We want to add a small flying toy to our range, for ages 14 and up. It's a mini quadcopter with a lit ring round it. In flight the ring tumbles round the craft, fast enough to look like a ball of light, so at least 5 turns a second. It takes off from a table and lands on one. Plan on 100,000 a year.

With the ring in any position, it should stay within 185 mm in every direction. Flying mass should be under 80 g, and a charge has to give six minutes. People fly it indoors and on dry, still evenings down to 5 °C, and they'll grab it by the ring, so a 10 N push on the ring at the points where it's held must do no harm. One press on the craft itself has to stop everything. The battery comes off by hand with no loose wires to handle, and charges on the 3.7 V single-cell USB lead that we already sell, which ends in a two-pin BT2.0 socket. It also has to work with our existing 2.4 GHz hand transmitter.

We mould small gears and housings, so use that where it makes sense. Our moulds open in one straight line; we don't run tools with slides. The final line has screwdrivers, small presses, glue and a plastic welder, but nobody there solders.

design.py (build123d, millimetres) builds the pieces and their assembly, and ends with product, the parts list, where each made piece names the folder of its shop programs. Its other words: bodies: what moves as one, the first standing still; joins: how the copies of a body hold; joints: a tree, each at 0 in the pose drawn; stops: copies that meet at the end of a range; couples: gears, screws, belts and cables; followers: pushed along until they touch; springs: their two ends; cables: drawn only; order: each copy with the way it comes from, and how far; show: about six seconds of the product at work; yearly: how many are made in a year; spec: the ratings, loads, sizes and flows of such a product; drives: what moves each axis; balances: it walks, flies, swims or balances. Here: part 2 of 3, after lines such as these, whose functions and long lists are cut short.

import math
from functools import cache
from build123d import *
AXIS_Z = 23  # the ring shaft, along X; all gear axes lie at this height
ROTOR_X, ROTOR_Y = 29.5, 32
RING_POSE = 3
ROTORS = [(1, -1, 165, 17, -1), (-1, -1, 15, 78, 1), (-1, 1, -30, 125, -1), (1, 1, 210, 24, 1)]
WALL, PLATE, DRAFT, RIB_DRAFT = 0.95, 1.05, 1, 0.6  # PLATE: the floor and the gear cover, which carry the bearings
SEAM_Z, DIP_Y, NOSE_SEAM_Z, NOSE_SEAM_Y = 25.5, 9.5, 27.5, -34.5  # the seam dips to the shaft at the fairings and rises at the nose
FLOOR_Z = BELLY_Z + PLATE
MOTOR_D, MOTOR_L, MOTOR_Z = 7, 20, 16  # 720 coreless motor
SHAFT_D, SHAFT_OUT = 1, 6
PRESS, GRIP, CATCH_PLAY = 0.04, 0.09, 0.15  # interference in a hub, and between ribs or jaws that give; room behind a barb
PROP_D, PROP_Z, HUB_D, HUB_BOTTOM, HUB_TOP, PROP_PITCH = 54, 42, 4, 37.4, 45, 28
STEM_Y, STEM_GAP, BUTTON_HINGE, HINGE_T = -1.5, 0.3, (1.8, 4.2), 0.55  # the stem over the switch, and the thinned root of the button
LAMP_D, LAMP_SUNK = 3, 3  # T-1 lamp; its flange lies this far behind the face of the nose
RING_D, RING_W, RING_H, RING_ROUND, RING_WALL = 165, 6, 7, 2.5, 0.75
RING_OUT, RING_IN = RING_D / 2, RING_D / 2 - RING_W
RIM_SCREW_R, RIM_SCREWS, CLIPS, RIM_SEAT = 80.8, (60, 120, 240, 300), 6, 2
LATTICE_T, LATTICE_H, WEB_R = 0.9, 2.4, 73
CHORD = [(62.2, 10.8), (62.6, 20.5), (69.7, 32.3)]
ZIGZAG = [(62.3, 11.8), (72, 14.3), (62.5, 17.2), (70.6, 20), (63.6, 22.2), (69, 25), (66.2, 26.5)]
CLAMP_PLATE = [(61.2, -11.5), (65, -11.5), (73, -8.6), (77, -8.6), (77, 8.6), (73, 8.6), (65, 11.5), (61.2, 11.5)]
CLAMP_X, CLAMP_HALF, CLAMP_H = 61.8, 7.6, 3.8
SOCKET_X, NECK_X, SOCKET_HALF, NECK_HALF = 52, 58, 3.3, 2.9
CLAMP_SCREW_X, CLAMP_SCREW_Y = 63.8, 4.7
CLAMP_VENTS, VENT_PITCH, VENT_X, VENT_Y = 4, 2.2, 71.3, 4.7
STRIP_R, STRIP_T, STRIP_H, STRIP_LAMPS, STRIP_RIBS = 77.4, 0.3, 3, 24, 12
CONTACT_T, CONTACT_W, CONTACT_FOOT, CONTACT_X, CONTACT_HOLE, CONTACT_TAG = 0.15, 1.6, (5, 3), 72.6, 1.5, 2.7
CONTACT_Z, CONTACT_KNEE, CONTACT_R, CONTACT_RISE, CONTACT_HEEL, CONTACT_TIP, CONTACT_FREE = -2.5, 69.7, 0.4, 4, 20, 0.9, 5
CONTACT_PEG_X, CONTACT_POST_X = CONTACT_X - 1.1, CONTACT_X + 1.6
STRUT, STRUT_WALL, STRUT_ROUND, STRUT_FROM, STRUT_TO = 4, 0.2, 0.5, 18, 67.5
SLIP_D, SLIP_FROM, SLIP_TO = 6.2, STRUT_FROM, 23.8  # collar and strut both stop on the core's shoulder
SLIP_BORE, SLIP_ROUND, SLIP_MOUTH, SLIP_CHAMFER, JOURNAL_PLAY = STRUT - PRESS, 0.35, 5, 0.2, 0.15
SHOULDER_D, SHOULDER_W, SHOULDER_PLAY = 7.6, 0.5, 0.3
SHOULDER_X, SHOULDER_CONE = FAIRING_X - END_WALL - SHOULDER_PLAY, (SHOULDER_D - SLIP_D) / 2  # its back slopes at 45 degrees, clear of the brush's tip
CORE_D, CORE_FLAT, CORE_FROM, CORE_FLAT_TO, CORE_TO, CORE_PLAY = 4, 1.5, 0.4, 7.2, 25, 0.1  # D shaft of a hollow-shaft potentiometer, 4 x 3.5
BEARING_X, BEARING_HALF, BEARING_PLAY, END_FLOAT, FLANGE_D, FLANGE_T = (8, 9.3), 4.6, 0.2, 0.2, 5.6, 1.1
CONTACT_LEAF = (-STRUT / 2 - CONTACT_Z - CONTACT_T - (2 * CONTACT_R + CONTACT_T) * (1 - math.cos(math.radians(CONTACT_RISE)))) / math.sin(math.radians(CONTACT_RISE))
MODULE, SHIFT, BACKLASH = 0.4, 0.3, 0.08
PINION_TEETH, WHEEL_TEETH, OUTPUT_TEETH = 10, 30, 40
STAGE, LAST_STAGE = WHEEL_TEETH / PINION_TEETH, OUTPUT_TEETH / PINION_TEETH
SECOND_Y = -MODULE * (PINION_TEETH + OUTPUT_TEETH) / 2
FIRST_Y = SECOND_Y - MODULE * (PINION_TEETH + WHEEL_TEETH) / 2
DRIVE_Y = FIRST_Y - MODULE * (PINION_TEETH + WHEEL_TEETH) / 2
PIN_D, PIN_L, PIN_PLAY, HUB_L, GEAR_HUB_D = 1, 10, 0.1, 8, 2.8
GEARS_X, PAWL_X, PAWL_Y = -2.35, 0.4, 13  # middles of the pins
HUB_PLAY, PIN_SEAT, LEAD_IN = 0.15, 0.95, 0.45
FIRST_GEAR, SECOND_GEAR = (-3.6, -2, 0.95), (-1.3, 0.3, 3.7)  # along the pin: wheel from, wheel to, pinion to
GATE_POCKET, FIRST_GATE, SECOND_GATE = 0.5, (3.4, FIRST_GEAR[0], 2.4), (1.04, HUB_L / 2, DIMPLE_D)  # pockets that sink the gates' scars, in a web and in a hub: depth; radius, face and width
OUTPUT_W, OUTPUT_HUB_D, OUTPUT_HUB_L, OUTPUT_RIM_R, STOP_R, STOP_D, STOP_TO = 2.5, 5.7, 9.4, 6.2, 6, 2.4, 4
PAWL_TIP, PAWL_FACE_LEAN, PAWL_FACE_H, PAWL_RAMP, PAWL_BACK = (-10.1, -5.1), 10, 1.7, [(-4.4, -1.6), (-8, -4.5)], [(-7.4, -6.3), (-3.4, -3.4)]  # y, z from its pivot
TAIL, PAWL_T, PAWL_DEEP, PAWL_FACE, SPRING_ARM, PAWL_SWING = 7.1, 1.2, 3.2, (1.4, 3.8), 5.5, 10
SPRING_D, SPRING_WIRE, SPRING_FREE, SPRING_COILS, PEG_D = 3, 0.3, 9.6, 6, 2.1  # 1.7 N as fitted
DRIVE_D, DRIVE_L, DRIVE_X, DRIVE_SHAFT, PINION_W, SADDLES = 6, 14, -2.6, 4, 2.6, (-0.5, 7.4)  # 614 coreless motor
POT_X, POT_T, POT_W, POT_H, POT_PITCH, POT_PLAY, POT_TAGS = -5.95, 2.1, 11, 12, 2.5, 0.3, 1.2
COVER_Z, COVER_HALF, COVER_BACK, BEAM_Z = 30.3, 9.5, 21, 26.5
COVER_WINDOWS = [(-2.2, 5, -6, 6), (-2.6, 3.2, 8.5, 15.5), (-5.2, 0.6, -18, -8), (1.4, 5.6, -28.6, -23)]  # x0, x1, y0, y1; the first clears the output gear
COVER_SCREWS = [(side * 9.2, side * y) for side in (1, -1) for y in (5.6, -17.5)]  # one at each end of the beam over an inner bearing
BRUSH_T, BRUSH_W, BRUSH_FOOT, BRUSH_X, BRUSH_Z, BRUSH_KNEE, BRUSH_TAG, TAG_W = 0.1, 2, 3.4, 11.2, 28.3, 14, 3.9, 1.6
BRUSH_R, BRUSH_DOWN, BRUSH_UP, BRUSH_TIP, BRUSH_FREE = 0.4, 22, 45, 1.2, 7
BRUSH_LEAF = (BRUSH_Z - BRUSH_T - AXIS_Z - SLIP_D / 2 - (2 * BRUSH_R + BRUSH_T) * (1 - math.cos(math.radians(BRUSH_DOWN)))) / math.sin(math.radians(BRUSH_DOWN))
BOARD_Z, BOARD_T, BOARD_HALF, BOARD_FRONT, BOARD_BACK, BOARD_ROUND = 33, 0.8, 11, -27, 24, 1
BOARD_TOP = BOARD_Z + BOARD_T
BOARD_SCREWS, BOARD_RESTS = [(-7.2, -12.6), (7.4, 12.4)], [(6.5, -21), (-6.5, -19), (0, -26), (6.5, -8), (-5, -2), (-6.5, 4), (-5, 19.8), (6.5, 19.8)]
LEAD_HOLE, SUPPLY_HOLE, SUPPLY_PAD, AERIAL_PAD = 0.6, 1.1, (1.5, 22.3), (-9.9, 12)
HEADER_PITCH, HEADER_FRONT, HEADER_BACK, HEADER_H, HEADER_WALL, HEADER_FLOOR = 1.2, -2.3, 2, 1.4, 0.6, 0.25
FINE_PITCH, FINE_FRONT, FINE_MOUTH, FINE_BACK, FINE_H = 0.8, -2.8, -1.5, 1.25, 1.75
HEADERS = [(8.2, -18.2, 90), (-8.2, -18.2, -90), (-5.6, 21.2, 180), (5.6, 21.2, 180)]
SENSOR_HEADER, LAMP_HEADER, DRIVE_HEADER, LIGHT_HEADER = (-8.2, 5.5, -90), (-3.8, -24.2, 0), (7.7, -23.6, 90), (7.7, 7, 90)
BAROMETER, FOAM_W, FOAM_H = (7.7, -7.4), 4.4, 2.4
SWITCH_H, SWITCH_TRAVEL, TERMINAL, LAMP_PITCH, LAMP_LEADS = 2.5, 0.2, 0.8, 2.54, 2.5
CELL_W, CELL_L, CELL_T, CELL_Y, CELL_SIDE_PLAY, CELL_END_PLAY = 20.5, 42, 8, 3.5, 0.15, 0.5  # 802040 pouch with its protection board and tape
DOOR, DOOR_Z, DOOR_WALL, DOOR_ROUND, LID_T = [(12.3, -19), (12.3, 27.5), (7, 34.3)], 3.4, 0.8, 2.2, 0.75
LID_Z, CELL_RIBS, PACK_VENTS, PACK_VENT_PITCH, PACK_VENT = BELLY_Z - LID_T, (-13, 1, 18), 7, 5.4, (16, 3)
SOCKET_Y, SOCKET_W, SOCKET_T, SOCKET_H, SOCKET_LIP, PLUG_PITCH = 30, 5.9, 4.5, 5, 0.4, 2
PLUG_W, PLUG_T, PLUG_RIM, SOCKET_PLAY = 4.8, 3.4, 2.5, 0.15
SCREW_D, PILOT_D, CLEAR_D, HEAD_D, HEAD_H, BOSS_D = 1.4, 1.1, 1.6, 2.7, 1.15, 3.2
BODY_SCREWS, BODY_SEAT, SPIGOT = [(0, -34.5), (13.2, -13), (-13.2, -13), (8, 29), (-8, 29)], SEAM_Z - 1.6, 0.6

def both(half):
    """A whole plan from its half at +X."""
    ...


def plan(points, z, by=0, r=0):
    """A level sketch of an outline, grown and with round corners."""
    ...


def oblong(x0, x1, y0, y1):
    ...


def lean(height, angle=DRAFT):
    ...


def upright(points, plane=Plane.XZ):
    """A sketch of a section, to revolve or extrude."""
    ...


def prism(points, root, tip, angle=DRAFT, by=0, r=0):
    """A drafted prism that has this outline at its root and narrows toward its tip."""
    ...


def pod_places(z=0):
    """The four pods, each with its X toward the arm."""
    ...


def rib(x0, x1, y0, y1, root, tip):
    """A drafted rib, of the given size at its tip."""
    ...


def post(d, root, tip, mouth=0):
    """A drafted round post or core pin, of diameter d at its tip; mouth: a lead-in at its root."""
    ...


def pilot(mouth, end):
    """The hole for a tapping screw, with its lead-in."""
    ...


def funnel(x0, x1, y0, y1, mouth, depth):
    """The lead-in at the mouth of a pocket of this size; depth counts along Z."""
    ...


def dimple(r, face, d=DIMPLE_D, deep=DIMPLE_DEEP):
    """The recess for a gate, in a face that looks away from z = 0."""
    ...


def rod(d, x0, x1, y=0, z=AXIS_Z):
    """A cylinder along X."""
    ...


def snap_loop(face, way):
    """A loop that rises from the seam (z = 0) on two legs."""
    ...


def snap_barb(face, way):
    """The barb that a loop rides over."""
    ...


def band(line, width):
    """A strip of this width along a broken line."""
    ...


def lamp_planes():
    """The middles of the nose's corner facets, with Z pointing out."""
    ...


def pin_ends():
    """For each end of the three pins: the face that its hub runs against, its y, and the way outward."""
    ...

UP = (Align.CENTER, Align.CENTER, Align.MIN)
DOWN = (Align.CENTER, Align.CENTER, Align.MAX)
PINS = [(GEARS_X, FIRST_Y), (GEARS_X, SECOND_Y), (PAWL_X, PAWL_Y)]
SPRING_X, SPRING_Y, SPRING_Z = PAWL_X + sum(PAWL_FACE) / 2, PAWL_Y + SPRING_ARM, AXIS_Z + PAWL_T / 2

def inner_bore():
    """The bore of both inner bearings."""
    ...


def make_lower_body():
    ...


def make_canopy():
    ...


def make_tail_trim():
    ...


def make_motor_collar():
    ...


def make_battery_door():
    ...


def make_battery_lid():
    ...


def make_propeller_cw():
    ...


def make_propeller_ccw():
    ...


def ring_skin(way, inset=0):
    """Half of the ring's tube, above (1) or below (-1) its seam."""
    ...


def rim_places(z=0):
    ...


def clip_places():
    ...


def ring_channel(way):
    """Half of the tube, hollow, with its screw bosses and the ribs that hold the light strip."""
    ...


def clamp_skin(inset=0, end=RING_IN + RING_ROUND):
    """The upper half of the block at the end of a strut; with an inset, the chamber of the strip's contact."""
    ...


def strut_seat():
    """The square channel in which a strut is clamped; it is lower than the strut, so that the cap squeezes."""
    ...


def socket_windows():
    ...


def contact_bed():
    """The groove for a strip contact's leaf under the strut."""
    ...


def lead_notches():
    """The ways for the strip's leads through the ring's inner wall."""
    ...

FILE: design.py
def clamp_half(chamber_end):
    """What a clamp cap and its base on the lower ring have in common, drawn as the cap."""
    with BuildPart() as half:
        add(clamp_skin())
        extrude(plan(CLAMP_PLATE, 0, r=1), RING_WALL + 0.15)
        for x0, x1, size in ((SOCKET_X, NECK_X, SOCKET_HALF), (NECK_X - 1, CLAMP_X + 1.5, NECK_HALF)):
            with BuildPart() as sleeve:
                add(prism(oblong(x0, x1, -size, size), 0, size))
                chamfer(sleeve.edges().group_by(Axis.Z)[-1], 0.6)
        add(clamp_skin(WALL, chamber_end), mode=Mode.SUBTRACT)
        add(strut_seat(), mode=Mode.SUBTRACT)
        add(socket_windows(), mode=Mode.SUBTRACT)
    return half.part


def clamp_screws(z=0):
    return [(CLAMP_SCREW_X, side * CLAMP_SCREW_Y, z) for side in (1, -1)]


def make_clamp_cap():
    with BuildPart() as cap:
        add(clamp_half(RING_OUT))
        with Locations(clamp_screws()):
            add(post(HEAD_D + 1.5, 0, CLAMP_H))
            add(post(HEAD_D + 0.2, CLAMP_H + 0.01, RIM_SEAT), mode=Mode.SUBTRACT)
            Cylinder(CLEAR_D / 2, 2 * CLAMP_H, mode=Mode.SUBTRACT)
        with Locations((VENT_X, 0, 0.5)):
            with GridLocations(VENT_PITCH, 2 * VENT_Y, CLAMP_VENTS, 2):
                Box(1.1, 2, CLAMP_H, align=UP, mode=Mode.SUBTRACT)
        with Locations((CONTACT_POST_X, 0)):  # holds the contact's foot down
            add(post(1.3, CLAMP_H - 0.6, CONTACT_Z + CONTACT_T))
        add(post(2 * RING_IN - 0.4, -CLAMP_H, CLAMP_H + 1), mode=Mode.INTERSECT)
    return cap.part


def make_lower_ring():
    with BuildPart() as lattice:
        for line in (CHORD, ZIGZAG):
            extrude(band(line, LATTICE_T), -LATTICE_H)
        with BuildSketch():
            Circle(RING_IN + 0.3)
            Circle(WEB_R, mode=Mode.SUBTRACT)
            Polygon((CHORD[0][0], CLAMP_HALF), (RING_OUT, CLAMP_HALF), (RING_OUT, CHORD[2][1]), *CHORD[:0:-1], align=None, mode=Mode.INTERSECT)
        extrude(amount=-WALL)
        mirror(about=Plane.XZ)
    with BuildPart() as bracket:
        add(clamp_half(RING_IN), rotation=(180, 0, 0))
        add(lattice.part)
        with Locations(clamp_screws()):
            add(post(BOSS_D + 0.4, 0, -CLAMP_H))
            add(pilot(0, -CLAMP_H), mode=Mode.SUBTRACT)
        for side in (1, -1):  # stops for the strut's end
            add(rib(STRUT_TO + 0.05, STRUT_TO + 1.35, side * 1.1, side * 2.8, -CLAMP_H + 0.8, -0.5))
        add(contact_bed(), mode=Mode.SUBTRACT)
        with Locations((CONTACT_PEG_X, 0, CONTACT_Z)):
            Cone(CONTACT_HOLE / 2 - 0.05, CONTACT_HOLE / 2 - 0.25, 1.6, align=UP)
        add(ring_skin(-1, RING_WALL / 2), mode=Mode.SUBTRACT)
        add(post(2 * (RING_IN + RING_ROUND - 0.5), 1, -CLAMP_H - 1), mode=Mode.INTERSECT)
    with BuildPart() as ring:
        add(ring_channel(-1))
        with PolarLocations(0, 2):
            add(bracket.part)
        add(lead_notches(), mode=Mode.SUBTRACT)
        with Locations(clip_places()):
            add(snap_loop(RING_IN, -1))
        with Locations(rim_places()):
            add(pilot(0, -RING_H / 2), mode=Mode.SUBTRACT)
    return ring.part


def head_notch(grow=0):
    """The recess of a rim screw, open to the outside."""
    with BuildPart() as notch:
        with BuildSketch(Plane.XY.offset(RIM_SEAT - grow)):
            with Locations((2, 0)):
                SlotCenterToCenter(4, HEAD_D + 0.2 + 2 * grow)
        extrude(amount=3)
    return notch.part


def make_upper_ring():
    with BuildPart() as ring:
        add(ring_channel(1))
        with Locations(clip_places()):
            add(snap_barb(RING_IN, -1))
        with Locations(rim_places()):
            add(head_notch(), mode=Mode.SUBTRACT)
            Cylinder(CLEAR_D / 2, RING_H, mode=Mode.SUBTRACT)
    return ring.part


# ---- Cross shaft


def make_strut():
    with BuildPart() as strut:
        with BuildSketch(Plane.YZ.offset(STRUT_FROM)):
            RectangleRounded(STRUT, STRUT, STRUT_ROUND)
            RectangleRounded(STRUT - 2 * STRUT_WALL, STRUT - 2 * STRUT_WALL, STRUT_ROUND - STRUT_WALL, mode=Mode.SUBTRACT)
        extrude(amount=STRUT_TO - STRUT_FROM)
    return strut.part


def make_slip_collar():
    """Journal and slip ring in one, pressed on its strut with the countersunk end first; Z is the shaft."""
    with BuildPart() as collar:
        with Locations((0, 0, SLIP_FROM)):
            Cylinder(SLIP_D / 2, SLIP_TO - SLIP_FROM, align=UP)
        chamfer(collar.edges().filter_by(GeomType.CIRCLE), SLIP_CHAMFER)
        root, rim, back = SLIP_D / 2, SHOULDER_D / 2, SHOULDER_X - SHOULDER_W
        shoulder = [(root, back - SHOULDER_CONE), (rim, back), (rim, SHOULDER_X - SLIP_CHAMFER), (rim - SLIP_CHAMFER, SHOULDER_X), (root, SHOULDER_X)]
        revolve(upright(shoulder), Axis.Z)
        with Locations((0, 0, SLIP_TO)):
            Cone(SLIP_MOUTH / 2 - 1, SLIP_MOUTH / 2, 1, align=DOWN, mode=Mode.SUBTRACT)
        with BuildSketch():
            RectangleRounded(SLIP_BORE, SLIP_BORE, SLIP_ROUND)
        extrude(amount=SLIP_TO, mode=Mode.SUBTRACT)
    return collar.part


def d_shape(plane, by=0):
    """The section of a core's D end, with the flat toward the plane's Y."""
    with BuildSketch(plane) as sketch:
        Circle(CORE_D / 2 + by)
        with Locations((0, CORE_FLAT + by)):
            Rectangle(CORE_D + 1, 2, align=(Align.CENTER, Align.MIN), mode=Mode.SUBTRACT)
    return sketch.sketch


def make_shaft_core():
    square, thrust = STRUT - 2 * STRUT_WALL + PRESS, BEARING_X[1] + END_FLOAT
    with BuildPart() as flange:  # it runs against the inner bearing, and sets the shaft's end float
        add(rod(FLANGE_D, thrust, thrust + FLANGE_T, z=0))
        chamfer(flange.edges().group_by(Axis.X)[0], 0.35)
    with BuildPart() as core:
        extrude(d_shape(Plane.YZ.offset(CORE_FROM), -CORE_PLAY / 2), CORE_FLAT_TO - CORE_FROM)
        add(rod(CORE_D - CORE_PLAY, CORE_FLAT_TO, STRUT_FROM, z=0))
        with BuildSketch(Plane.YZ.offset(STRUT_FROM)):
            RectangleRounded(square, square, STRUT_ROUND)
        extrude(amount=CORE_TO - STRUT_FROM)
        chamfer(core.edges().group_by(Axis.X)[0] + core.edges().group_by(Axis.X)[-1], 0.3)
        add(flange.part)
        add(rod(FLANGE_D, STRUT_FROM - FLANGE_T, STRUT_FROM, z=0))
    return core.part


def make_brush():
    middle, bend = BRUSH_Z - BRUSH_T / 2, BRUSH_R + BRUSH_T / 2
    with BuildPart() as brush:
        with BuildSketch(Plane.XZ):
            with BuildLine():
                root = Line((BRUSH_X + 1, middle), (BRUSH_KNEE, middle))
                knee = JernArc(root @ 1, root % 1, bend, -BRUSH_DOWN)
                leaf = Line(knee @ 1, knee @ 1 + (knee % 1) * BRUSH_LEAF)
                heel = JernArc(leaf @ 1, leaf % 1, bend, BRUSH_UP)
                Line(heel @ 1, heel @ 1 + (heel % 1) * BRUSH_TIP)
            trace(line_width=BRUSH_T)
        extrude(amount=BRUSH_W / 2, both=True)
        with BuildSketch(Plane.XY.offset(BRUSH_Z)):
            with Locations((BRUSH_X, 0)):
                RectangleRounded(BRUSH_FOOT, BRUSH_FOOT, 0.3)
                RectangleRounded(TAG_W, BRUSH_TAG + TAG_W / 2, 0.3, align=(Align.CENTER, Align.MAX))
                Circle(CLEAR_D / 2, mode=Mode.SUBTRACT)
            with Locations((BRUSH_X, -BRUSH_TAG)):
                Circle(LEAD_HOLE / 2, mode=Mode.SUBTRACT)
        extrude(amount=-BRUSH_T)
    return brush.part


def make_strip_contact():
    middle, bend = CONTACT_Z + CONTACT_T / 2, CONTACT_R + CONTACT_T / 2
    with BuildPart() as contact:
        with BuildSketch(Plane.XZ):
            with BuildLine():
                root = Line((CONTACT_KNEE + 0.8, middle), (CONTACT_KNEE, middle))
                knee = JernArc(root @ 1, root % 1, bend, -CONTACT_RISE)
                leaf = Line(knee @ 1, knee @ 1 + (knee % 1) * CONTACT_LEAF)
                heel = JernArc(leaf @ 1, leaf % 1, bend, CONTACT_HEEL)
                Line(heel @ 1, heel @ 1 + (heel % 1) * CONTACT_TIP)
            trace(line_width=CONTACT_T)
        extrude(amount=CONTACT_W / 2, both=True)
        with BuildSketch(Plane.XY.offset(CONTACT_Z)):
            with Locations((CONTACT_X, 0)):
                RectangleRounded(*CONTACT_FOOT, 0.3)
            with Locations((CONTACT_PEG_X, 0)):
                RectangleRounded(TAG_W, CONTACT_TAG + TAG_W / 2, 0.3, align=(Align.CENTER, Align.MIN))
                Circle(CONTACT_HOLE / 2, mode=Mode.SUBTRACT)
            with Locations((CONTACT_PEG_X, CONTACT_TAG)):
                Circle(LEAD_HOLE / 2, mode=Mode.SUBTRACT)
        extrude(amount=CONTACT_T)
    return contact.part


# ---- Ring drive, each piece with its axis along Z


def teeth(count, z):
    """An involute wheel with a tooth on +X. Pinions are shifted out, wheels in."""
    shift, pressure = SHIFT if count == PINION_TEETH else -SHIFT, math.radians(20)
    pitch = MODULE * count / 2
    base, root, tip = pitch * math.cos(pressure), pitch + MODULE * (shift - 1.25), pitch + MODULE * (shift + (1 if shift > 0 else 0.95))
    involute = lambda angle: math.tan(angle) - angle
    half = lambda r: (MODULE * (math.pi / 2 + 2 * shift * math.tan(pressure)) - BACKLASH / 2) / (2 * pitch) + involute(pressure) - involute(math.acos(min(base / r, 1)))
    at = lambda r, tooth, side: (r * math.cos(turn := 2 * math.pi * tooth / count + side * half(r)), r * math.sin(turn))
    with BuildSketch(Plane.XY.offset(z)) as sketch:
        with BuildLine():
            for k in range(count):
                for side in (-1, 1):
                    Line(at(root, k, side), at(base, k, side))
                    ThreePointArc(*(at(r, k, side) for r in (base, (base + tip) / 2, tip)))
                Line(at(tip, k, -1), at(tip, k, 1))
                Line(at(root, k, 1), at(root, k + 1, -1))
        make_face()
    return sketch.sketch


def pin_bore(d, z0, z1):
    """A bore with a lead-in at each end, as a section."""
    return upright([(0, z0), (d / 2 + 0.2, z0), (d / 2, z0 + 0.2), (d / 2, z1 - 0.2), (d / 2 + 0.2, z1), (0, z1)])


def hub(middle):
    """A hub that is widest at middle, as a section."""
    end, r = HUB_L / 2, GEAR_HUB_D / 2
    return upright([(0, -end), (r - lean(middle + end), -end), (r, middle), (r - lean(end - middle), end), (0, end)])


def compound_gear(wheel_from, wheel_to, pinion_to, gate):
    with BuildPart() as gear:
        extrude(teeth(WHEEL_TEETH, wheel_from), wheel_to - wheel_from)
        extrude(teeth(PINION_TEETH, wheel_to), pinion_to - wheel_to)
        revolve(hub(wheel_to), Axis.Z)
        revolve(pin_bore(PIN_D + PIN_PLAY, -HUB_L / 2, HUB_L / 2), Axis.Z, mode=Mode.SUBTRACT)
        add(dimple(*gate, GATE_POCKET), mode=Mode.SUBTRACT)
    return gear.part


def make_first_gear():
    return compound_gear(*FIRST_GEAR, FIRST_GATE)


def make_second_gear():
    return compound_gear(*SECOND_GEAR, SECOND_GATE)


def make_pinion():
    with BuildPart() as pinion:
        extrude(teeth(PINION_TEETH, 0), PINION_W)
        revolve(pin_bore(SHAFT_D - PRESS, 0, PINION_W), Axis.Z, mode=Mode.SUBTRACT)
    return pinion.part


def make_output_gear():
    face = math.radians(PAWL_FACE_LEAN)
    reach = (PAWL_Y + PAWL_TIP[0]) * math.cos(face) - PAWL_TIP[1] * math.sin(face) - STOP_D / 2
    level = -PAWL_FACE_LEAN - math.degrees(math.acos(reach / STOP_R))  # this pin lies against the pawl's face when the ring is level
    with BuildPart() as gear:
        extrude(teeth(OUTPUT_TEETH, -OUTPUT_W / 2), OUTPUT_W)
        with BuildSketch(Plane.XY.offset(-OUTPUT_W / 2)):
            Circle(OUTPUT_RIM_R)
            Circle(OUTPUT_HUB_D / 2, mode=Mode.SUBTRACT)
        extrude(amount=OUTPUT_W / 2, mode=Mode.SUBTRACT)
        Cylinder(OUTPUT_HUB_D / 2, OUTPUT_HUB_L)
        with PolarLocations(STOP_R, 2, level - 90, 180):
            Cylinder(STOP_D / 2, STOP_TO, align=UP)
        tight, end = -(CORE_PLAY + PRESS) / 2, OUTPUT_HUB_L / 2
        for way in (1, -1):
            loft([d_shape(Plane.XY.offset(way * z), by) for z, by in ((CORE_FROM, tight), (end - 1.4, tight), (end, 0.2))], ruled=True, mode=Mode.SUBTRACT)
    return gear.part


def make_pawl():
    with BuildPart() as pawl:
        middle = sum(PAWL_FACE) / 2
        revolve(hub(middle), Axis.Z)
        with BuildSketch(Plane.XY.offset(PAWL_FACE[0])):
            thin, deep = PAWL_T / 2, PAWL_DEEP / 2
            heel = (PAWL_TIP[0] - lean(PAWL_FACE_H, PAWL_FACE_LEAN), PAWL_TIP[1] - PAWL_FACE_H)
            Polygon(heel, *PAWL_BACK, (0, -deep), (TAIL, -deep), (TAIL, thin), (SPRING_ARM - 2, thin), (1, deep), (-1, deep), *PAWL_RAMP, PAWL_TIP, align=None)
        extrude(amount=PAWL_FACE[1] - PAWL_FACE[0])
        with Locations(Location((SPRING_ARM, PAWL_T / 2, middle), (-90, 0, 0))):
            Cone(PEG_D / 2, PEG_D / 2 - 0.3, 1.5, align=UP)
        revolve(pin_bore(PIN_D + PIN_PLAY, -HUB_L / 2, HUB_L / 2), Axis.Z, mode=Mode.SUBTRACT)
    return pawl.part


def make_pawl_spring():  # the room that the coil takes as fitted
    with BuildPart() as spring:
        Cylinder(SPRING_D / 2, COVER_Z - SPRING_Z, align=UP)
        Cylinder(SPRING_D / 2 - SPRING_WIRE, COVER_Z - SPRING_Z, align=UP, mode=Mode.SUBTRACT)
    return spring.part


def make_gear_cover():
    top, front, wing, neck, nose = COVER_Z + PLATE, DRIVE_Y - 4.2, BRUSH_X + 2, FIRST_Y - 2.4, (SADDLES[0] - 1.2, SADDLES[1] + 1.2)
    outline = [(nose[0], front), (nose[1], front), (nose[1], neck), (COVER_HALF, neck), (COVER_HALF, -2.8), (wing, -2.8), (wing, 2.8), (COVER_HALF, 2.8), (COVER_HALF, COVER_BACK),
               (-COVER_HALF, COVER_BACK), (-COVER_HALF, 2.8), (-wing, 2.8), (-wing, -2.8), (-COVER_HALF, -2.8), (-COVER_HALF, neck), (nose[0], neck)]
    with BuildPart() as cover:
        with BuildSketch(Plane.XY.offset(COVER_Z)):
            add(plan(outline, 0, r=0.4))
            with Locations(COVER_SCREWS):
                Circle(BOSS_D / 2 + 0.9)
            for window in COVER_WINDOWS:
                add(plan(oblong(*window), 0, r=0.8), mode=Mode.SUBTRACT)
        extrude(amount=PLATE)
        for x, y, way in pin_ends():  # fingers that trap the pins
            add(rib(x, x + way * 1.2, y - 0.9, y + 0.9, COVER_Z, AXIS_Z + PIN_D / 2 + 0.05))
        for x in SADDLES:
            add(rib(x - 0.6, x + 0.6, DRIVE_Y - 3.9, DRIVE_Y + 3.9, COVER_Z, AXIS_Z + 1.5))
        add(rod(DRIVE_D - GRIP, DRIVE_X, DRIVE_X + DRIVE_L, DRIVE_Y), mode=Mode.SUBTRACT)
        near, far = COVER_SCREWS[0][1] - BOSS_D / 2 - 0.25, COVER_SCREWS[1][1] + BOSS_D / 2 + 0.25
        with BuildPart() as beam:  # the upper half of an inner bearing, on a beam from screw to screw
            add(rib(*BEARING_X, -BEARING_HALF, near, COVER_Z, AXIS_Z + 0.05))
            add(rib(*BEARING_X, far, near, COVER_Z, BEAM_Z))
            add(inner_bore(), mode=Mode.SUBTRACT)
            add(funnel(0, wing, -CORE_D / 2, CORE_D / 2, AXIS_Z, LEAD_IN), mode=Mode.SUBTRACT)
            with Locations((BRUSH_X, 0)):  # a brush's boss, and the lip that clocks it
                add(post(BOSS_D, COVER_Z, BRUSH_Z))
                add(post(BOSS_D - 0.2, top, BOARD_Z - 0.6))
                add(rib(-2.2, 1.3, BRUSH_FOOT / 2 + 0.05, BRUSH_FOOT / 2 + 1.05, COVER_Z, BRUSH_Z - 0.6))
                add(rib(-2.2, 1, -1, BRUSH_FOOT / 2 + 0.5, COVER_Z, BRUSH_Z))
        add(beam.part, rotation=(0, 0, 180))
        with Locations([(side * BRUSH_X, 0) for side in (1, -1)]):
            add(pilot(BRUSH_Z, BOARD_Z), mode=Mode.SUBTRACT)
        with Locations((SPRING_X, SPRING_Y)):
            add(post(PEG_D - 0.1, COVER_Z, COVER_Z - 1.5))
        with Locations(COVER_SCREWS):
            add(post(BOSS_D + 1.75, COVER_Z, COVER_Z - 0.8))
            add(post(BOSS_D - 0.1, COVER_Z - 0.8, COVER_Z, 0.3), mode=Mode.SUBTRACT)
            add(post(CLEAR_D, COVER_Z, top), mode=Mode.SUBTRACT)
        with Locations(BOARD_SCREWS):
            add(post(BOSS_D - 0.2, top, BOARD_Z))
            add(post(BOSS_D - 0.2, COVER_Z, COVER_Z - 1))
            add(pilot(BOARD_Z, COVER_Z - 1), mode=Mode.SUBTRACT)
        with Locations(BOARD_RESTS):
            add(post(1.2, top, BOARD_Z))
    return cover.part


# ---- Flight board

SUPPLY_HOLES = [(side * SUPPLY_PAD[0], SUPPLY_PAD[1]) for side in (1, -1)]


def make_flight_board():
    with BuildPart() as board:
        with BuildSketch():
            add(plan(oblong(-BOARD_HALF, BOARD_HALF, BOARD_FRONT, BOARD_BACK), 0, r=BOARD_ROUND))
            for places, d in ((BOARD_SCREWS, CLEAR_D), (SUPPLY_HOLES, SUPPLY_HOLE), ([AERIAL_PAD], LEAD_HOLE)):
                with Locations(places):
                    Circle(d / 2, mode=Mode.SUBTRACT)
        extrude(amount=BOARD_T)
    return board.part


# ---- Bought parts; all but the lamps and the ring's screws lie inside


def motor_case(d, length):
    """A coreless motor's can, from its back at z = 0, with its two terminals."""
    with BuildPart() as case:
        Cylinder(d / 2, length, align=UP)
        chamfer(case.edges().filter_by(GeomType.CIRCLE), 0.25)
        Cylinder(1.1, length + 0.5, align=UP)
        with Locations((0, 0, 1)):
            Cylinder(SHAFT_D / 2 + 0.02, length, align=UP, mode=Mode.SUBTRACT)
        with Locations((0, TERMINAL), (0, -TERMINAL)):
            Cylinder(0.4, 0.5, align=DOWN)
    return case.part


def motor_shaft(length):
    with BuildPart() as shaft:
        with Locations((0, 0, 1.02)):
            Cylinder(SHAFT_D / 2, length - 1.02, align=UP)
        chamfer(shaft.edges().sort_by(Axis.Z)[-1], 0.1)
    return shaft.part


def make_rotor_motor():
    return motor_case(MOTOR_D, MOTOR_L)


def make_rotor_shaft():
    return motor_shaft(MOTOR_L + SHAFT_OUT)


def make_ring_motor():
    return motor_case(DRIVE_D, DRIVE_L)


def make_ring_motor_shaft():
    return motor_shaft(DRIVE_L + DRIVE_SHAFT)


def make_potentiometer():  # its three terminals are drawn on one edge
    with BuildPart() as case:
        with BuildSketch():
            with Locations(((POT_H - POT_W) / 2, 0)):
                RectangleRounded(POT_H, POT_W, 0.4)
            Circle(3.03, mode=Mode.SUBTRACT)
        extrude(amount=POT_T / 2, both=True)
        with Locations([(POT_H - POT_W / 2, k * POT_PITCH) for k in (-1, 0, 1)]):
            Box(POT_TAGS, 0.8, 0.3, align=(Align.MIN, Align.CENTER, Align.CENTER))
    return case.part


def make_potentiometer_rotor():
    with BuildPart() as rotor:
        Cylinder(3, POT_T)
        extrude(d_shape(Plane.XY), POT_T, both=True, mode=Mode.SUBTRACT)
    return rotor.part


def make_gear_pin():
    with BuildPart() as pin:
        Cylinder(PIN_D / 2, PIN_L, align=UP)
        chamfer(pin.edges().filter_by(GeomType.CIRCLE), 0.1)
    return pin.part


def make_light_strip():  # a straight flexible strip, drawn as it lies in the ring
    with BuildPart() as strip:
        revolve(upright(oblong(STRIP_R, STRIP_R + STRIP_T, -STRIP_H / 2, STRIP_H / 2)), Axis.Z)
        with Locations(Rot(0, 0, 3) * Pos(STRIP_R, 0)):  # its two ends
            Box(3, 2, 2 * STRIP_H, mode=Mode.SUBTRACT)
        with PolarLocations(STRIP_R + STRIP_T + 0.3, STRIP_LAMPS, 180 / STRIP_LAMPS):
            Box(0.7, 1.6, 1.6)
    return strip.part


def make_nose_lamp():
    with BuildPart() as lamp:
        Cylinder(LAMP_D / 2, 4.2, align=UP)
        fillet(lamp.edges().sort_by(Axis.Z)[-1], 1.4)
        Cylinder(1.9, 1, align=DOWN)
        with GridLocations(LAMP_PITCH, 0, 2, 1):
            Box(0.5, 0.5, LAMP_LEADS, align=DOWN)
    return lamp.part


def make_power_switch():
    with BuildPart() as switch:
        Box(4.2, 3.2, 1.8, align=UP)
        with Locations((0, 0, 1 - SWITCH_TRAVEL)):
            Cylinder(1.13, SWITCH_H, align=UP, mode=Mode.SUBTRACT)
    return switch.part


def make_power_switch_key():
    with BuildPart() as key:
        with Locations((0, 0, 1)):
            Cylinder(1.1, SWITCH_H - 1, align=UP)
    return key.part


def make_cell():
    with BuildPart() as cell:
        Box(CELL_W, CELL_L, CELL_T, align=UP)
        fillet(cell.edges(), 1.2)
    return cell.part


def plug_nose(by):
    """The keyed part of the battery plug."""
    with BuildSketch() as sketch:
        Rectangle(SOCKET_W - 1.6 + 2 * by, SOCKET_T - 1.8 + 2 * by)
        Rectangle(1 + 2 * by, SOCKET_T / 2 - 0.6 + by, align=(Align.CENTER, Align.MIN))
    return sketch.sketch


def make_battery_socket():
    with BuildPart() as socket:
        Box(SOCKET_W, SOCKET_T, SOCKET_H, align=UP)
        extrude(plug_nose(0), SOCKET_H - 1.5, mode=Mode.SUBTRACT)
        with Locations([(side * PLUG_PITCH / 2, 0, SOCKET_H) for side in (1, -1)]):
            Box(0.6, 0.6, 1.5, align=UP)
    return socket.part


def make_battery_plug():  # its rim is caught between the pack's ribs and lid
    with BuildPart() as plug:
        extrude(plug_nose(0.01), SOCKET_H - 1.6)
        chamfer(plug.edges().group_by(Axis.Z)[-1], 0.3)
        Box(PLUG_W, PLUG_T, FLOOR_Z - LID_Z, align=DOWN)
        with Locations((0, 0, LID_Z - FLOOR_Z)):
            Box(SOCKET_W, SOCKET_T, PLUG_RIM, align=DOWN)
    return plug.part


def header_plug(ways, by=0.01):
    """The plug of a lead, narrower where its leads leave toward -Y."""
    wide, back = ways * HEADER_PITCH / 2 + 0.3 + by, HEADER_BACK - 0.8
    with BuildPart() as plug:
        extrude(plan(both([(wide - 0.3, HEADER_FRONT), (wide - 0.3, HEADER_FRONT + 0.7), (wide, HEADER_FRONT + 0.7), (wide, back)]), HEADER_FLOOR), HEADER_H - HEADER_FLOOR)
    return plug.part


def header(ways):
    with BuildPart() as socket:
        wide = ways * HEADER_PITCH / 2 + 0.3 + HEADER_WALL
        extrude(plan(oblong(-wide, wide, HEADER_FRONT, HEADER_BACK), 0), HEADER_H)
        add(header_plug(ways, 0), mode=Mode.SUBTRACT)
    return socket.part


def make_lead_socket():
    return header(2)


def make_lead_plug():
    return header_plug(2)


def make_sensor_socket():
    return header(3)


def make_sensor_plug():
    return header_plug(3)


def make_lamp_socket():
    return header(4)


def make_lamp_plug():
    return header_plug(4)


def fine_plug(ways, by=0.01):
    """A plug that slides in along +Y, with a rib that keys it and a grip that stays outside."""
    wide = ways * FINE_PITCH / 2 + 0.4
    with BuildPart() as plug:
        extrude(plan(oblong(-wide - by, wide + by, FINE_MOUTH, FINE_BACK - 0.6), HEADER_FLOOR), FINE_H - 3 * HEADER_FLOOR)
        chamfer(plug.edges().group_by(Axis.Y)[-1], 0.3)
        extrude(plan(oblong(wide - 0.5, wide, FINE_MOUTH, 0), HEADER_FLOOR), FINE_H - 2 * HEADER_FLOOR)
        extrude(plan(oblong(-wide - 0.5, wide + 0.5, FINE_FRONT, FINE_MOUTH), HEADER_FLOOR), FINE_H - 2 * HEADER_FLOOR)
    return plug.part


def fine_header(ways):
    with BuildPart() as socket:
        wide = ways * FINE_PITCH / 2 + 1.1
        extrude(plan(oblong(-wide, wide, FINE_MOUTH, FINE_BACK), 0), FINE_H)
        add(fine_plug(ways, 0), mode=Mode.SUBTRACT)
    return socket.part


def make_drive_socket():
    return fine_header(2)


def make_drive_plug():
    return fine_plug(2)


def make_light_socket():
    return fine_header(3)


def make_light_plug():
    return fine_plug(3)


def make_barometer_foam():  # drawn as it lies over the chip
    with BuildPart() as foam:
        Box(FOAM_W, FOAM_W, FOAM_H, align=UP)
        Box(2.9, 2.5, 1.3, align=UP, mode=Mode.SUBTRACT)
    return foam.part


def tapping_screw(length):
    with BuildPart() as screw:
        revolve(upright([(0, -length), (0.15, -length), (SCREW_D / 2, 1.1 - length), (SCREW_D / 2, 0), (HEAD_D / 2, 0), (HEAD_D / 2, 0.65), (0.95, HEAD_H), (0, HEAD_H)]), Axis.Z)
        with Locations(Pos(0, 0, HEAD_H), Pos(0, 0, HEAD_H) * Rot(0, 0, 90)):
            Box(1.6, 0.35, 0.7, align=DOWN, mode=Mode.SUBTRACT)
    return screw.part


def make_screw():
    return tapping_screw(5)


def make_short_screw():
    return tapping_screw(4)

# ---- Places

RING = Location((0, 0, AXIS_Z), (-RING_POSE, 0, 0))
RING_ENDS = [RING, RING * Rot(0, 0, 180)]
RING_UP = (0, math.sin(math.radians(RING_POSE)), math.cos(math.radians(RING_POSE)))
RING_DOWN = tuple(-v for v in RING_UP)
DRIVE = Plane((DRIVE_X + DRIVE_L, DRIVE_Y, AXIS_Z), x_dir=(0, 0, 1), z_dir=(-1, 0, 0)).location
SWITCH = Location((0, STEM_Y, BOARD_TOP))
*LEAD_SOCKETS, SENSOR_SOCKET, LAMP_SOCKET, DRIVE_SOCKET, LIGHT_SOCKET = [Location((x, y, BOARD_TOP), (0, 0, turn)) for x, y, turn in HEADERS + [SENSOR_HEADER, LAMP_HEADER, DRIVE_HEADER, LIGHT_HEADER]]
LAMPS = [place.offset(-LAMP_SUNK).location for place in lamp_planes()]
PROPS = [Location((side * ROTOR_X, row * ROTOR_Y, PROP_Z), (0, 0, blade)) for side, row, _, blade, _ in ROTORS]
SECOND_TURN = 180 / PINION_TEETH + LAST_STAGE * RING_POSE  # a gap of each pinion faces a tooth of its wheel
FIRST_TURN = 180 / PINION_TEETH - STAGE * SECOND_TURN
PINION_TURN = 180 / PINION_TEETH - STAGE * FIRST_TURN


def on_axis(x, y, turn=0):
    """A place with its Z along one of the drive's axes."""
    return Plane((x, y, AXIS_Z), x_dir=(0, 1, 0), z_dir=(1, 0, 0)).location * Rot(0, 0, turn)


# ---- Leads


def lead(d, colour, *corners, body="frame"):
    """A lead along these corners, which it takes at a radius of three diameters."""
    corners = [Vector(corner) for corner in corners]
    ways = [(b - a).normalized() for a, b in zip(corners, corners[1:])]
    stations = [(corners[0], ways[0])]
    for corner, before, after in zip(corners[1:], ways, ways[1:]):
        run = lean(3 * d, before.get_angle(after) / 2)
        stations += [(corner - before * run, before), (corner + after * run, after)]
    stations.append((corners[-1], ways[-1]))
    return {"d": d, "finish": f"{colour} plastic", "through": [[body, [round(v, 2) for v in at], [round(v, 3) for v in way]] for at, way in stations]}


def placed(place, *points):
    """Points given in a piece's own coordinates."""
    return [(place * Pos(point)).position for point in points]


def into_plug(socket, pin, ways=2, drop=4, out=1.9, fine=False):
    """The last corners of a lead, up past the board's edge and into its plug."""
    pitch, front = (FINE_PITCH, FINE_FRONT) if fine else (HEADER_PITCH, HEADER_FRONT)
    x, z = (pin - (ways - 1) / 2) * pitch, HEADER_H / 2
    return placed(socket, (x, front - out, z - drop), (x, front - out, z), (x, front, z))


def rotor_leads():
    """From each motor's back, up the duct, along the arm and round the board's edge into its plug."""
    leads, duct = [], 4.7
    for pod, socket, (side, row, *_, sense) in zip(pod_places(MOTOR_Z - 0.5), LEAD_SOCKETS, ROTORS):
        for pin, colour in enumerate(("red", "blue") if sense < 0 else ("white", "black")):
            y = TERMINAL * (2 * pin - 1) * row
            in_pod = placed(pod, (0, y, 0), (0, y, -2.35), (duct, y, -2.35), (duct, y, 5), (duct + 6, y, 5))
            leads.append(lead(0.6, colour, *in_pod, *into_plug(socket, pin, drop=12 if row < 0 else 12 + side * y, out=2.1)))
    return leads


def inner_leads():
    """Ring motor, brushes, nose lamps, potentiometer and aerial. Each lead is on its part before that is fitted, and is plugged in once the board is screwed down."""
    leads = []
    for pin, colour in enumerate(("red", "blue")):
        back, y = DRIVE_X + DRIVE_L + 0.5, DRIVE_Y + TERMINAL * (2 * pin - 1)
        leads.append(lead(0.5, colour, (back, y, AXIS_Z), (back + 3, y, AXIS_Z), (back + 3, y, AXIS_Z + 4), *into_plug(DRIVE_SOCKET, pin, fine=True)))
    over = COVER_Z + PLATE + 0.3
    for pin, (side, colour, across) in enumerate(((1, "red", [(6.4, -BRUSH_TAG), (6.4, 8.4), (12.3, 8.4)]), (-1, "black", [(-6, 9.4), (12.3, 9.4)]))):
        tag = (side * BRUSH_X, -side * BRUSH_TAG)
        leads.append(lead(0.5, colour, (*tag, BRUSH_Z), *[(*at, over) for at in [tag] + across], *into_plug(LIGHT_SOCKET, 2 * pin, 3, out=1.8, fine=True)[1:]))
    for side, lamp in zip((1, -1), LAMPS):
        for pin, colour in enumerate(("red", "black")):
            x = LAMP_PITCH * (pin - 0.5)
            tip, knee = placed(lamp, (x, 0, -LAMP_LEADS), (x, 0, -LAMP_LEADS - 2))
            if side > 0:
                leads.append(lead(0.5, colour, tip, knee, (7.4 + pin, -32.2 + pin, over + 1), *into_plug(LAMP_SOCKET, 2 + pin, 4, out=4.4 - pin)[1:]))
            else:
                leads.append(lead(0.5, colour, tip, knee, *into_plug(LAMP_SOCKET, pin, 4, out=2.5)[1:]))
    for pin, colour in enumerate(("red", "yellow", "black")):
        y, z = POT_H - POT_W / 2 + POT_TAGS, AXIS_Z + (1 - pin) * POT_PITCH
        leads.append(lead(0.5, colour, (POT_X, y, z), (POT_X, y + 2, z), (-12.8, y + 2, z), *into_plug(SENSOR_SOCKET, pin, 3, 3.5, 1.8)))
    leads.append(lead(0.5, "white", (*AERIAL_PAD, BOARD_Z), (*AERIAL_PAD, 24), (-6.6, 15.5, 17), (-6.6, 25.5, 16)))
    return leads


def supply_leads():
    """Cell to plug inside the pack and socket to board, in thin-walled 24 AWG; each strip contact to the light strip. All are soldered before they go into their mouldings."""
    leads = []
    for side, hole, colour, end in zip((1, -1), SUPPLY_HOLES, ("red", "black"), RING_ENDS):
        x, back, tags = side * PLUG_PITCH / 2, LID_Z - PLUG_RIM, FLOOR_Z + SOCKET_H + 1.5
        leads.append(lead(1.1, colour, (x, CELL_Y + CELL_L / 2, back - 3.6), (x, SOCKET_Y, back - 3.6), (x, SOCKET_Y, back)))
        leads.append(lead(1.1, colour, (x, SOCKET_Y, tags), (x, SOCKET_Y, tags + 3.6), (*hole, BOARD_Z - 3.6), (*hole, BOARD_Z)))
        tag = (CONTACT_PEG_X, CONTACT_TAG)
        leads.append(lead(0.5, colour, *placed(end, (*tag, CONTACT_Z + CONTACT_T), (*tag, -0.6), (CONTACT_POST_X + 0.1, 1.5, -0.6), (RING_IN - 1, 0, -0.6), (STRIP_R, 0, -0.6)), body="ring"))
    return leads


if __name__ == "__main__":
    screw, short_screw, pin = make_screw(), make_short_screw(), make_gear_pin()
    collar, motor, shaft = make_motor_collar(), make_rotor_motor(), make_rotor_shaft()
    cw, ccw, lamp, brush = make_propeller_cw(), make_propeller_ccw(), make_nose_lamp(), make_brush()
    cap, strut, slip, core = make_clamp_cap(), make_strut(), make_slip_collar(), make_shaft_core()
    contact, socket, plug = make_strip_contact(), make_lead_socket(), make_lead_plug()
    flip = Rot(180, 0, 0)
    assembly = Compound(children=[
        Location() * make_lower_body(),  # Lower body-1
        Location() * make_canopy(),  # Canopy-1
        Location() * make_tail_trim(),  # Tail trim-1
        Location() * make_battery_door(),  # Battery door-1
        Location() * make_battery_lid(),  # Battery lid-1
        *[pod * collar for pod in pod_places(SEAM_Z)],  # Motor collar
        *[pod * motor for pod in pod_places(MOTOR_Z)],  # Rotor motor
        *[pod * shaft for pod in pod_places(MOTOR_Z)],  # Rotor shaft
        *[place * cw for place in PROPS[0::2]],  # Propeller CW
        *[place * ccw for place in PROPS[1::2]],  # Propeller CCW
        RING * make_lower_ring(),  # Lower ring-1
        RING * make_upper_ring(),  # Upper ring-1
        RING * make_light_strip(),  # Light strip-1
        *[end * contact for end in RING_ENDS],  # Strip contact
        *[end * cap for end in RING_ENDS],  # Clamp cap
        *[end * strut for end in RING_ENDS],  # Strut
        *[end * Rot(0, 90, 0) * slip for end in RING_ENDS],  # Slip collar
        *[end * core for end in RING_ENDS],  # Shaft core
        on_axis(0, 0, -RING_POSE) * make_output_gear(),  # Output gear-1
        on_axis(GEARS_X, SECOND_Y, SECOND_TURN) * make_second_gear(),  # Second gear-1
        on_axis(GEARS_X, FIRST_Y, FIRST_TURN) * make_first_gear(),  # First gear-1
        on_axis(DRIVE_X - DRIVE_SHAFT + 0.2, DRIVE_Y, PINION_TURN) * make_pinion(),  # Pinion-1
        DRIVE * make_ring_motor(),  # Ring motor-1
        DRIVE * make_ring_motor_shaft(),  # Ring motor shaft-1
        *[on_axis(x - PIN_L / 2, y) * pin for x, y in PINS],  # Gear pin
        on_axis(PAWL_X, PAWL_Y) * make_pawl(),  # Pawl-1
        Location((SPRING_X, SPRING_Y, SPRING_Z)) * make_pawl_spring(),  # Pawl spring-1
        on_axis(POT_X, 0) * make_potentiometer(),  # Potentiometer-1
        on_axis(POT_X, 0, -RING_POSE) * make_potentiometer_rotor(),  # Potentiometer rotor-1
        Location() * make_gear_cover(),  # Gear cover-1
        *[Rot(0, 0, turn) * brush for turn in (0, 180)],  # Brush
        Location((0, 0, BOARD_Z)) * make_flight_board(),  # Flight board-1
        *[place * socket for place in LEAD_SOCKETS],  # Lead socket
        *[place * plug for place in LEAD_SOCKETS],  # Lead plug
        SENSOR_SOCKET * make_sensor_socket(),  # Sensor socket-1
        SENSOR_SOCKET * make_sensor_plug(),  # Sensor plug-1
        LAMP_SOCKET * make_lamp_socket(),  # Lamp socket-1
        LAMP_SOCKET * make_lamp_plug(),  # Lamp plug-1
        DRIVE_SOCKET * make_drive_socket(),  # Drive socket-1
        DRIVE_SOCKET * make_drive_plug(),  # Drive plug-1
        LIGHT_SOCKET * make_light_socket(),  # Light socket-1
        LIGHT_SOCKET * make_light_plug(),  # Light plug-1
        Location((*BAROMETER, BOARD_TOP)) * make_barometer_foam(),  # Barometer foam-1
        SWITCH * make_power_switch(),  # Power switch-1
        SWITCH * make_power_switch_key(),  # Power switch key-1
        *[place * lamp for place in LAMPS],  # Nose lamp
        Location((0, CELL_Y, DOOR_Z + DOOR_WALL)) * make_cell(),  # Cell-1
        Location((0, SOCKET_Y, FLOOR_Z)) * make_battery_socket(),  # Battery socket-1
        Location((0, SOCKET_Y, FLOOR_Z)) * make_battery_plug(),  # Battery plug-1
        *[Pos(x, y, BODY_SEAT) * flip * screw for x, y in BODY_SCREWS],  # Body screw
        *[Pos(x, y, COVER_Z + PLATE) * screw for x, y in COVER_SCREWS],  # Cover screw
        *[Pos(x, y, BOARD_TOP) * short_screw for x, y in BOARD_SCREWS],  # Board screw
        *[Pos(side * BRUSH_X, 0, BRUSH_Z - BRUSH_T) * flip * short_screw for side in (1, -1)],  # Brush screw
        *[RING * place * screw for place in rim_places(RIM_SEAT)],  # Rim screw
        *[end * Pos(at) * screw for end in RING_ENDS for at in clamp_screws(RIM_SEAT)],  # Clamp screw
    ])


def copies(name, count):
    return [f"{name}-{k + 1}" for k in range(count)]


def made(name, material, finish, **more):
    return {name: {"folder": name.lower().replace(" ", "_"), "material": material, "finish": finish, **more}}


def bought(name, what, material, finish, grams, **more):
    return {name: {"bought": what, "material": material, "finish": finish, "grams": grams, **more}}


def put(names, way, travel):
    return {"put": names, "from": list(way), "travel": travel}


def roll_in(group, pitch_y, angle, aside):
    """A gear is lowered beside its mate, moved into mesh and rolled down into its seats."""
    return {"put": [f"@{group}"], "turn": {"at": [0, pitch_y, AXIS_Z], "axis": list(RIGHT), "angle": angle}, "path": [[0, *aside], [0, 0, 18]]}


def hinge(name, at, axis, **more):
    return {"name": name, "type": "hinge", "on": "frame", "moves": name, "at": list(at), "axis": list(axis), **more}


ABOVE, BELOW, RIGHT, LEFT = (0, 0, 1), (0, 0, -1), (1, 0, 0), (-1, 0, 0)
PROP_COPIES = ["Propeller CW-1", "Propeller CCW-1", "Propeller CW-2", "Propeller CCW-2"]
SOCKET_COPIES, PLUG_COPIES = (copies(f"Lead {part}", len(HEADERS)) + [f"{duty} {part}-1" for duty in ("Sensor", "Lamp", "Drive", "Light")] for part in ("socket", "plug"))
WHITE, BLACK, MILKY, NATURAL = "#f4f4f1 plastic", "#19191b plastic", "#ebece9 plastic", "#e9e4d2 plastic"
ROTOR_MOTOR = "coreless DC motor 720, 3.7 V 2.2 A, 1 mm shaft"
RING_MOTOR = "coreless DC motor 614, 3.7 V 0.3 A, 1 mm shaft"
TACT_SWITCH = "tact switch PTS810, 4.2 x 3.2 x 2.5"
POTENTIOMETER = "endless hollow-shaft potentiometer 10 k, 11 x 12 x 2.1"

product = {
    "name": "Mini quadcopter with turning light ring",
    "yearly": 100000,
    "balances": True,
    "pieces": {
        **made("Lower body", "ABS", WHITE), **made("Canopy", "ABS", WHITE), **made("Tail trim", "ABS", BLACK),
        **made("Battery door", "PP", WHITE), **made("Battery lid", "PP", WHITE),  # an impact copolymer of PP, so that the latches bear knocks in the cold
        **made("Motor collar", "PP", WHITE), **made("Gear cover", "ABS", WHITE),
        **made("Propeller CW", "PP", BLACK), **made("Propeller CCW", "PP", BLACK),
        **made("Lower ring", "PP", MILKY), **made("Upper ring", "PP", MILKY), **made("Clamp cap", "PP", MILKY),
        **made("Strut", "brass C260", "nickel"), **made("Slip collar", "brass C360", "brass"), **made("Shaft core", "acetal (POM)", NATURAL),
        **made("Output gear", "acetal (POM)", NATURAL), **made("Second gear", "PA6", NATURAL), **made("First gear", "acetal (POM)", NATURAL),
        **made("Pinion", "PA6", NATURAL), **made("Pawl", "PA6", BLACK), **made("Pawl spring", "stainless steel 304", "stainless steel"),
        **made("Brush", "phosphor bronze", "phosphor bronze", flexible=True), **made("Strip contact", "phosphor bronze", "phosphor bronze", flexible=True),
        **made("Flight board", "FR4", "green plastic"),
        **bought("Rotor motor", ROTOR_MOTOR, "steel", "nickel", 3.15), **bought("Rotor shaft", ROTOR_MOTOR, "steel", "steel", 0.15),
        **bought("Ring motor", RING_MOTOR, "steel", "nickel", 1.6), **bought("Ring motor shaft", RING_MOTOR, "steel", "steel", 0.1),
        **bought("Potentiometer", POTENTIOMETER, "PBT", BLACK, 0.3), **bought("Potentiometer rotor", POTENTIOMETER, "PBT", WHITE, 0.05),
        **bought("Light strip", "flexible LED strip 3 mm, 24 self-cycling RGB lamps, pads on both faces at each lamp, 3.7 V 0.9 W", "polyimide", WHITE, 1.0, flexible=True),
        **bought("Nose lamp", "white LED 3 mm, 3 V 10 mA, leads cropped", "epoxy", "clear", 0.08),
        **bought("Power switch", TACT_SWITCH, "PA6", BLACK, 0.04), **bought("Power switch key", TACT_SWITCH, "PA6", BLACK, 0.01),
        **bought("Cell", "LiPo pouch cell 802040, 3.7 V 450 mAh 25C, with protection board", "lithium polymer", "aluminium", 11.5),
        **bought("Battery socket", "BT2.0 battery socket, 2 pins, 9 A, 15 A peak", "PA6", WHITE, 0.15), **bought("Battery plug", "BT2.0 battery plug, 2 pins, 9 A, 15 A peak", "PA6", WHITE, 0.15),
        **bought("Lead socket", "JST ACH socket BM02B-ACHSS, 2 pins, 2.5 A", "LCP", NATURAL, 0.025), **bought("Lead plug", "JST ACH plug ACHR-02V-S, 2 pins, 2.5 A", "PBT", BLACK, 0.02),
        **bought("Sensor socket", "JST ACH socket BM03B-ACHSS, 3 pins", "LCP", NATURAL, 0.03), **bought("Sensor plug", "JST ACH plug ACHR-03V-S, 3 pins", "PBT", BLACK, 0.025),
        **bought("Lamp socket", "JST ACH socket BM04B-ACHSS-A, 4 pins", "LCP", NATURAL, 0.04), **bought("Lamp plug", "JST ACH plug ACHR-04V-A-S, 4 pins", "PBT", BLACK, 0.03),
        **bought("Drive socket", "Hirose DF52 socket DF52-2S-0.8H, 2 pins, 1.5 A", "LCP", BLACK, 0.025), **bought("Drive plug", "Hirose DF52 plug DF52-2P-0.8C, 2 pins, 1.5 A", "PBT", NATURAL, 0.015),
        **bought("Light socket", "Hirose DF52 socket DF52-3S-0.8H, 3 pins, 1.5 A", "LCP", BLACK, 0.03), **bought("Light plug", "Hirose DF52 plug DF52-3P-0.8C, 3 pins, 1.5 A", "PBT", NATURAL, 0.02),
        **bought("Barometer foam", "self-adhesive open-cell foam pad 4.4 x 4.4 x 2.4", "foam", BLACK, 0.002),
        "Gear pin": {"bought": f"ISO2338 {PIN_D}x{PIN_L}"},
        **{name: {"bought": "TAPPING 1.4x5"} for name in ("Body screw", "Cover screw", "Rim screw", "Clamp screw")},
        **{name: {"bought": "TAPPING 1.4x4"} for name in ("Board screw", "Brush screw")},
    },
    "bodies": {
        "frame": ["Lower body-1"],
        **{f"rotor {k + 1}": [f"Rotor shaft-{k + 1}", prop] for k, prop in enumerate(PROP_COPIES)},
        "ring": ["Lower ring-1", "Upper ring-1", "Light strip-1", "Output gear-1", "Potentiometer rotor-1", *copies("Clamp cap", 2), *copies("Strut", 2), *copies("Strip contact", 2),
                 *copies("Slip collar", 2), *copies("Shaft core", 2), *copies("Rim screw", 4), *copies("Clamp screw", 4)],
        "second gear": ["Second gear-1"], "first gear": ["First gear-1"], "pinion": ["Pinion-1", "Ring motor shaft-1"], "pawl": ["Pawl-1"], "key": ["Power switch key-1"],
    },
    "joins": [
        *[[name, "Lower body-1", "press"] for name in copies("Rotor motor", 4) + copies("Gear pin", 3) + ["Ring motor-1"]],
        *[[name, "Lower body-1", "snap"] for name in copies("Motor collar", 4) + ["Battery door-1"]],
        *[[name, "Lower body-1", "glue"] for name in copies("Nose lamp", 2)],
        *[[prop, f"Rotor shaft-{k + 1}", "press"] for k, prop in enumerate(PROP_COPIES)],
        *[[f"{name}-{k}", f"Strut-{k}", "press"] for name in ("Shaft core", "Slip collar") for k in (1, 2)],
        *[[name, "Output gear-1", "press"] for name in copies("Shaft core", 2)],
        ["Pinion-1", "Ring motor shaft-1", "press"], ["Tail trim-1", "Canopy-1", "glue"], ["Upper ring-1", "Lower ring-1", "snap"],
        ["Battery lid-1", "Battery door-1", "weld"], ["Barometer foam-1", "Flight board-1", "glue"],
        *[[name, "Flight board-1", "solder"] for name in SOCKET_COPIES + ["Power switch-1"]],
        *[[plug, socket, "press"] for plug, socket in zip(PLUG_COPIES + ["Battery plug-1"], SOCKET_COPIES + ["Battery socket-1"])],  # their sprung contacts hold them
    ],
    "joints": [
        *[hinge(f"rotor {k + 1}", (side * ROTOR_X, row * ROTOR_Y, PROP_Z), (0, 0, sense)) for k, (side, row, *_, sense) in enumerate(ROTORS)],
        hinge("ring", (0, 0, AXIS_Z), LEFT),  # in flight only; driven gently backward, it parks level or upright on the pawl
        hinge("second gear", (GEARS_X, SECOND_Y, AXIS_Z), LEFT), hinge("first gear", (GEARS_X, FIRST_Y, AXIS_Z), LEFT), hinge("pinion", (DRIVE_X, DRIVE_Y, AXIS_Z), LEFT),
        hinge("pawl", (PAWL_X, PAWL_Y, AXIS_Z), RIGHT, range=[0, PAWL_SWING]),
        # A finger bends the canopy's round tongue down onto this key; the tongue is drawn as rigid
        {"name": "key", "type": "slide", "on": "frame", "moves": "key", "at": list(SWITCH.position), "axis": list(BELOW), "range": [0, SWITCH_TRAVEL]},
    ],
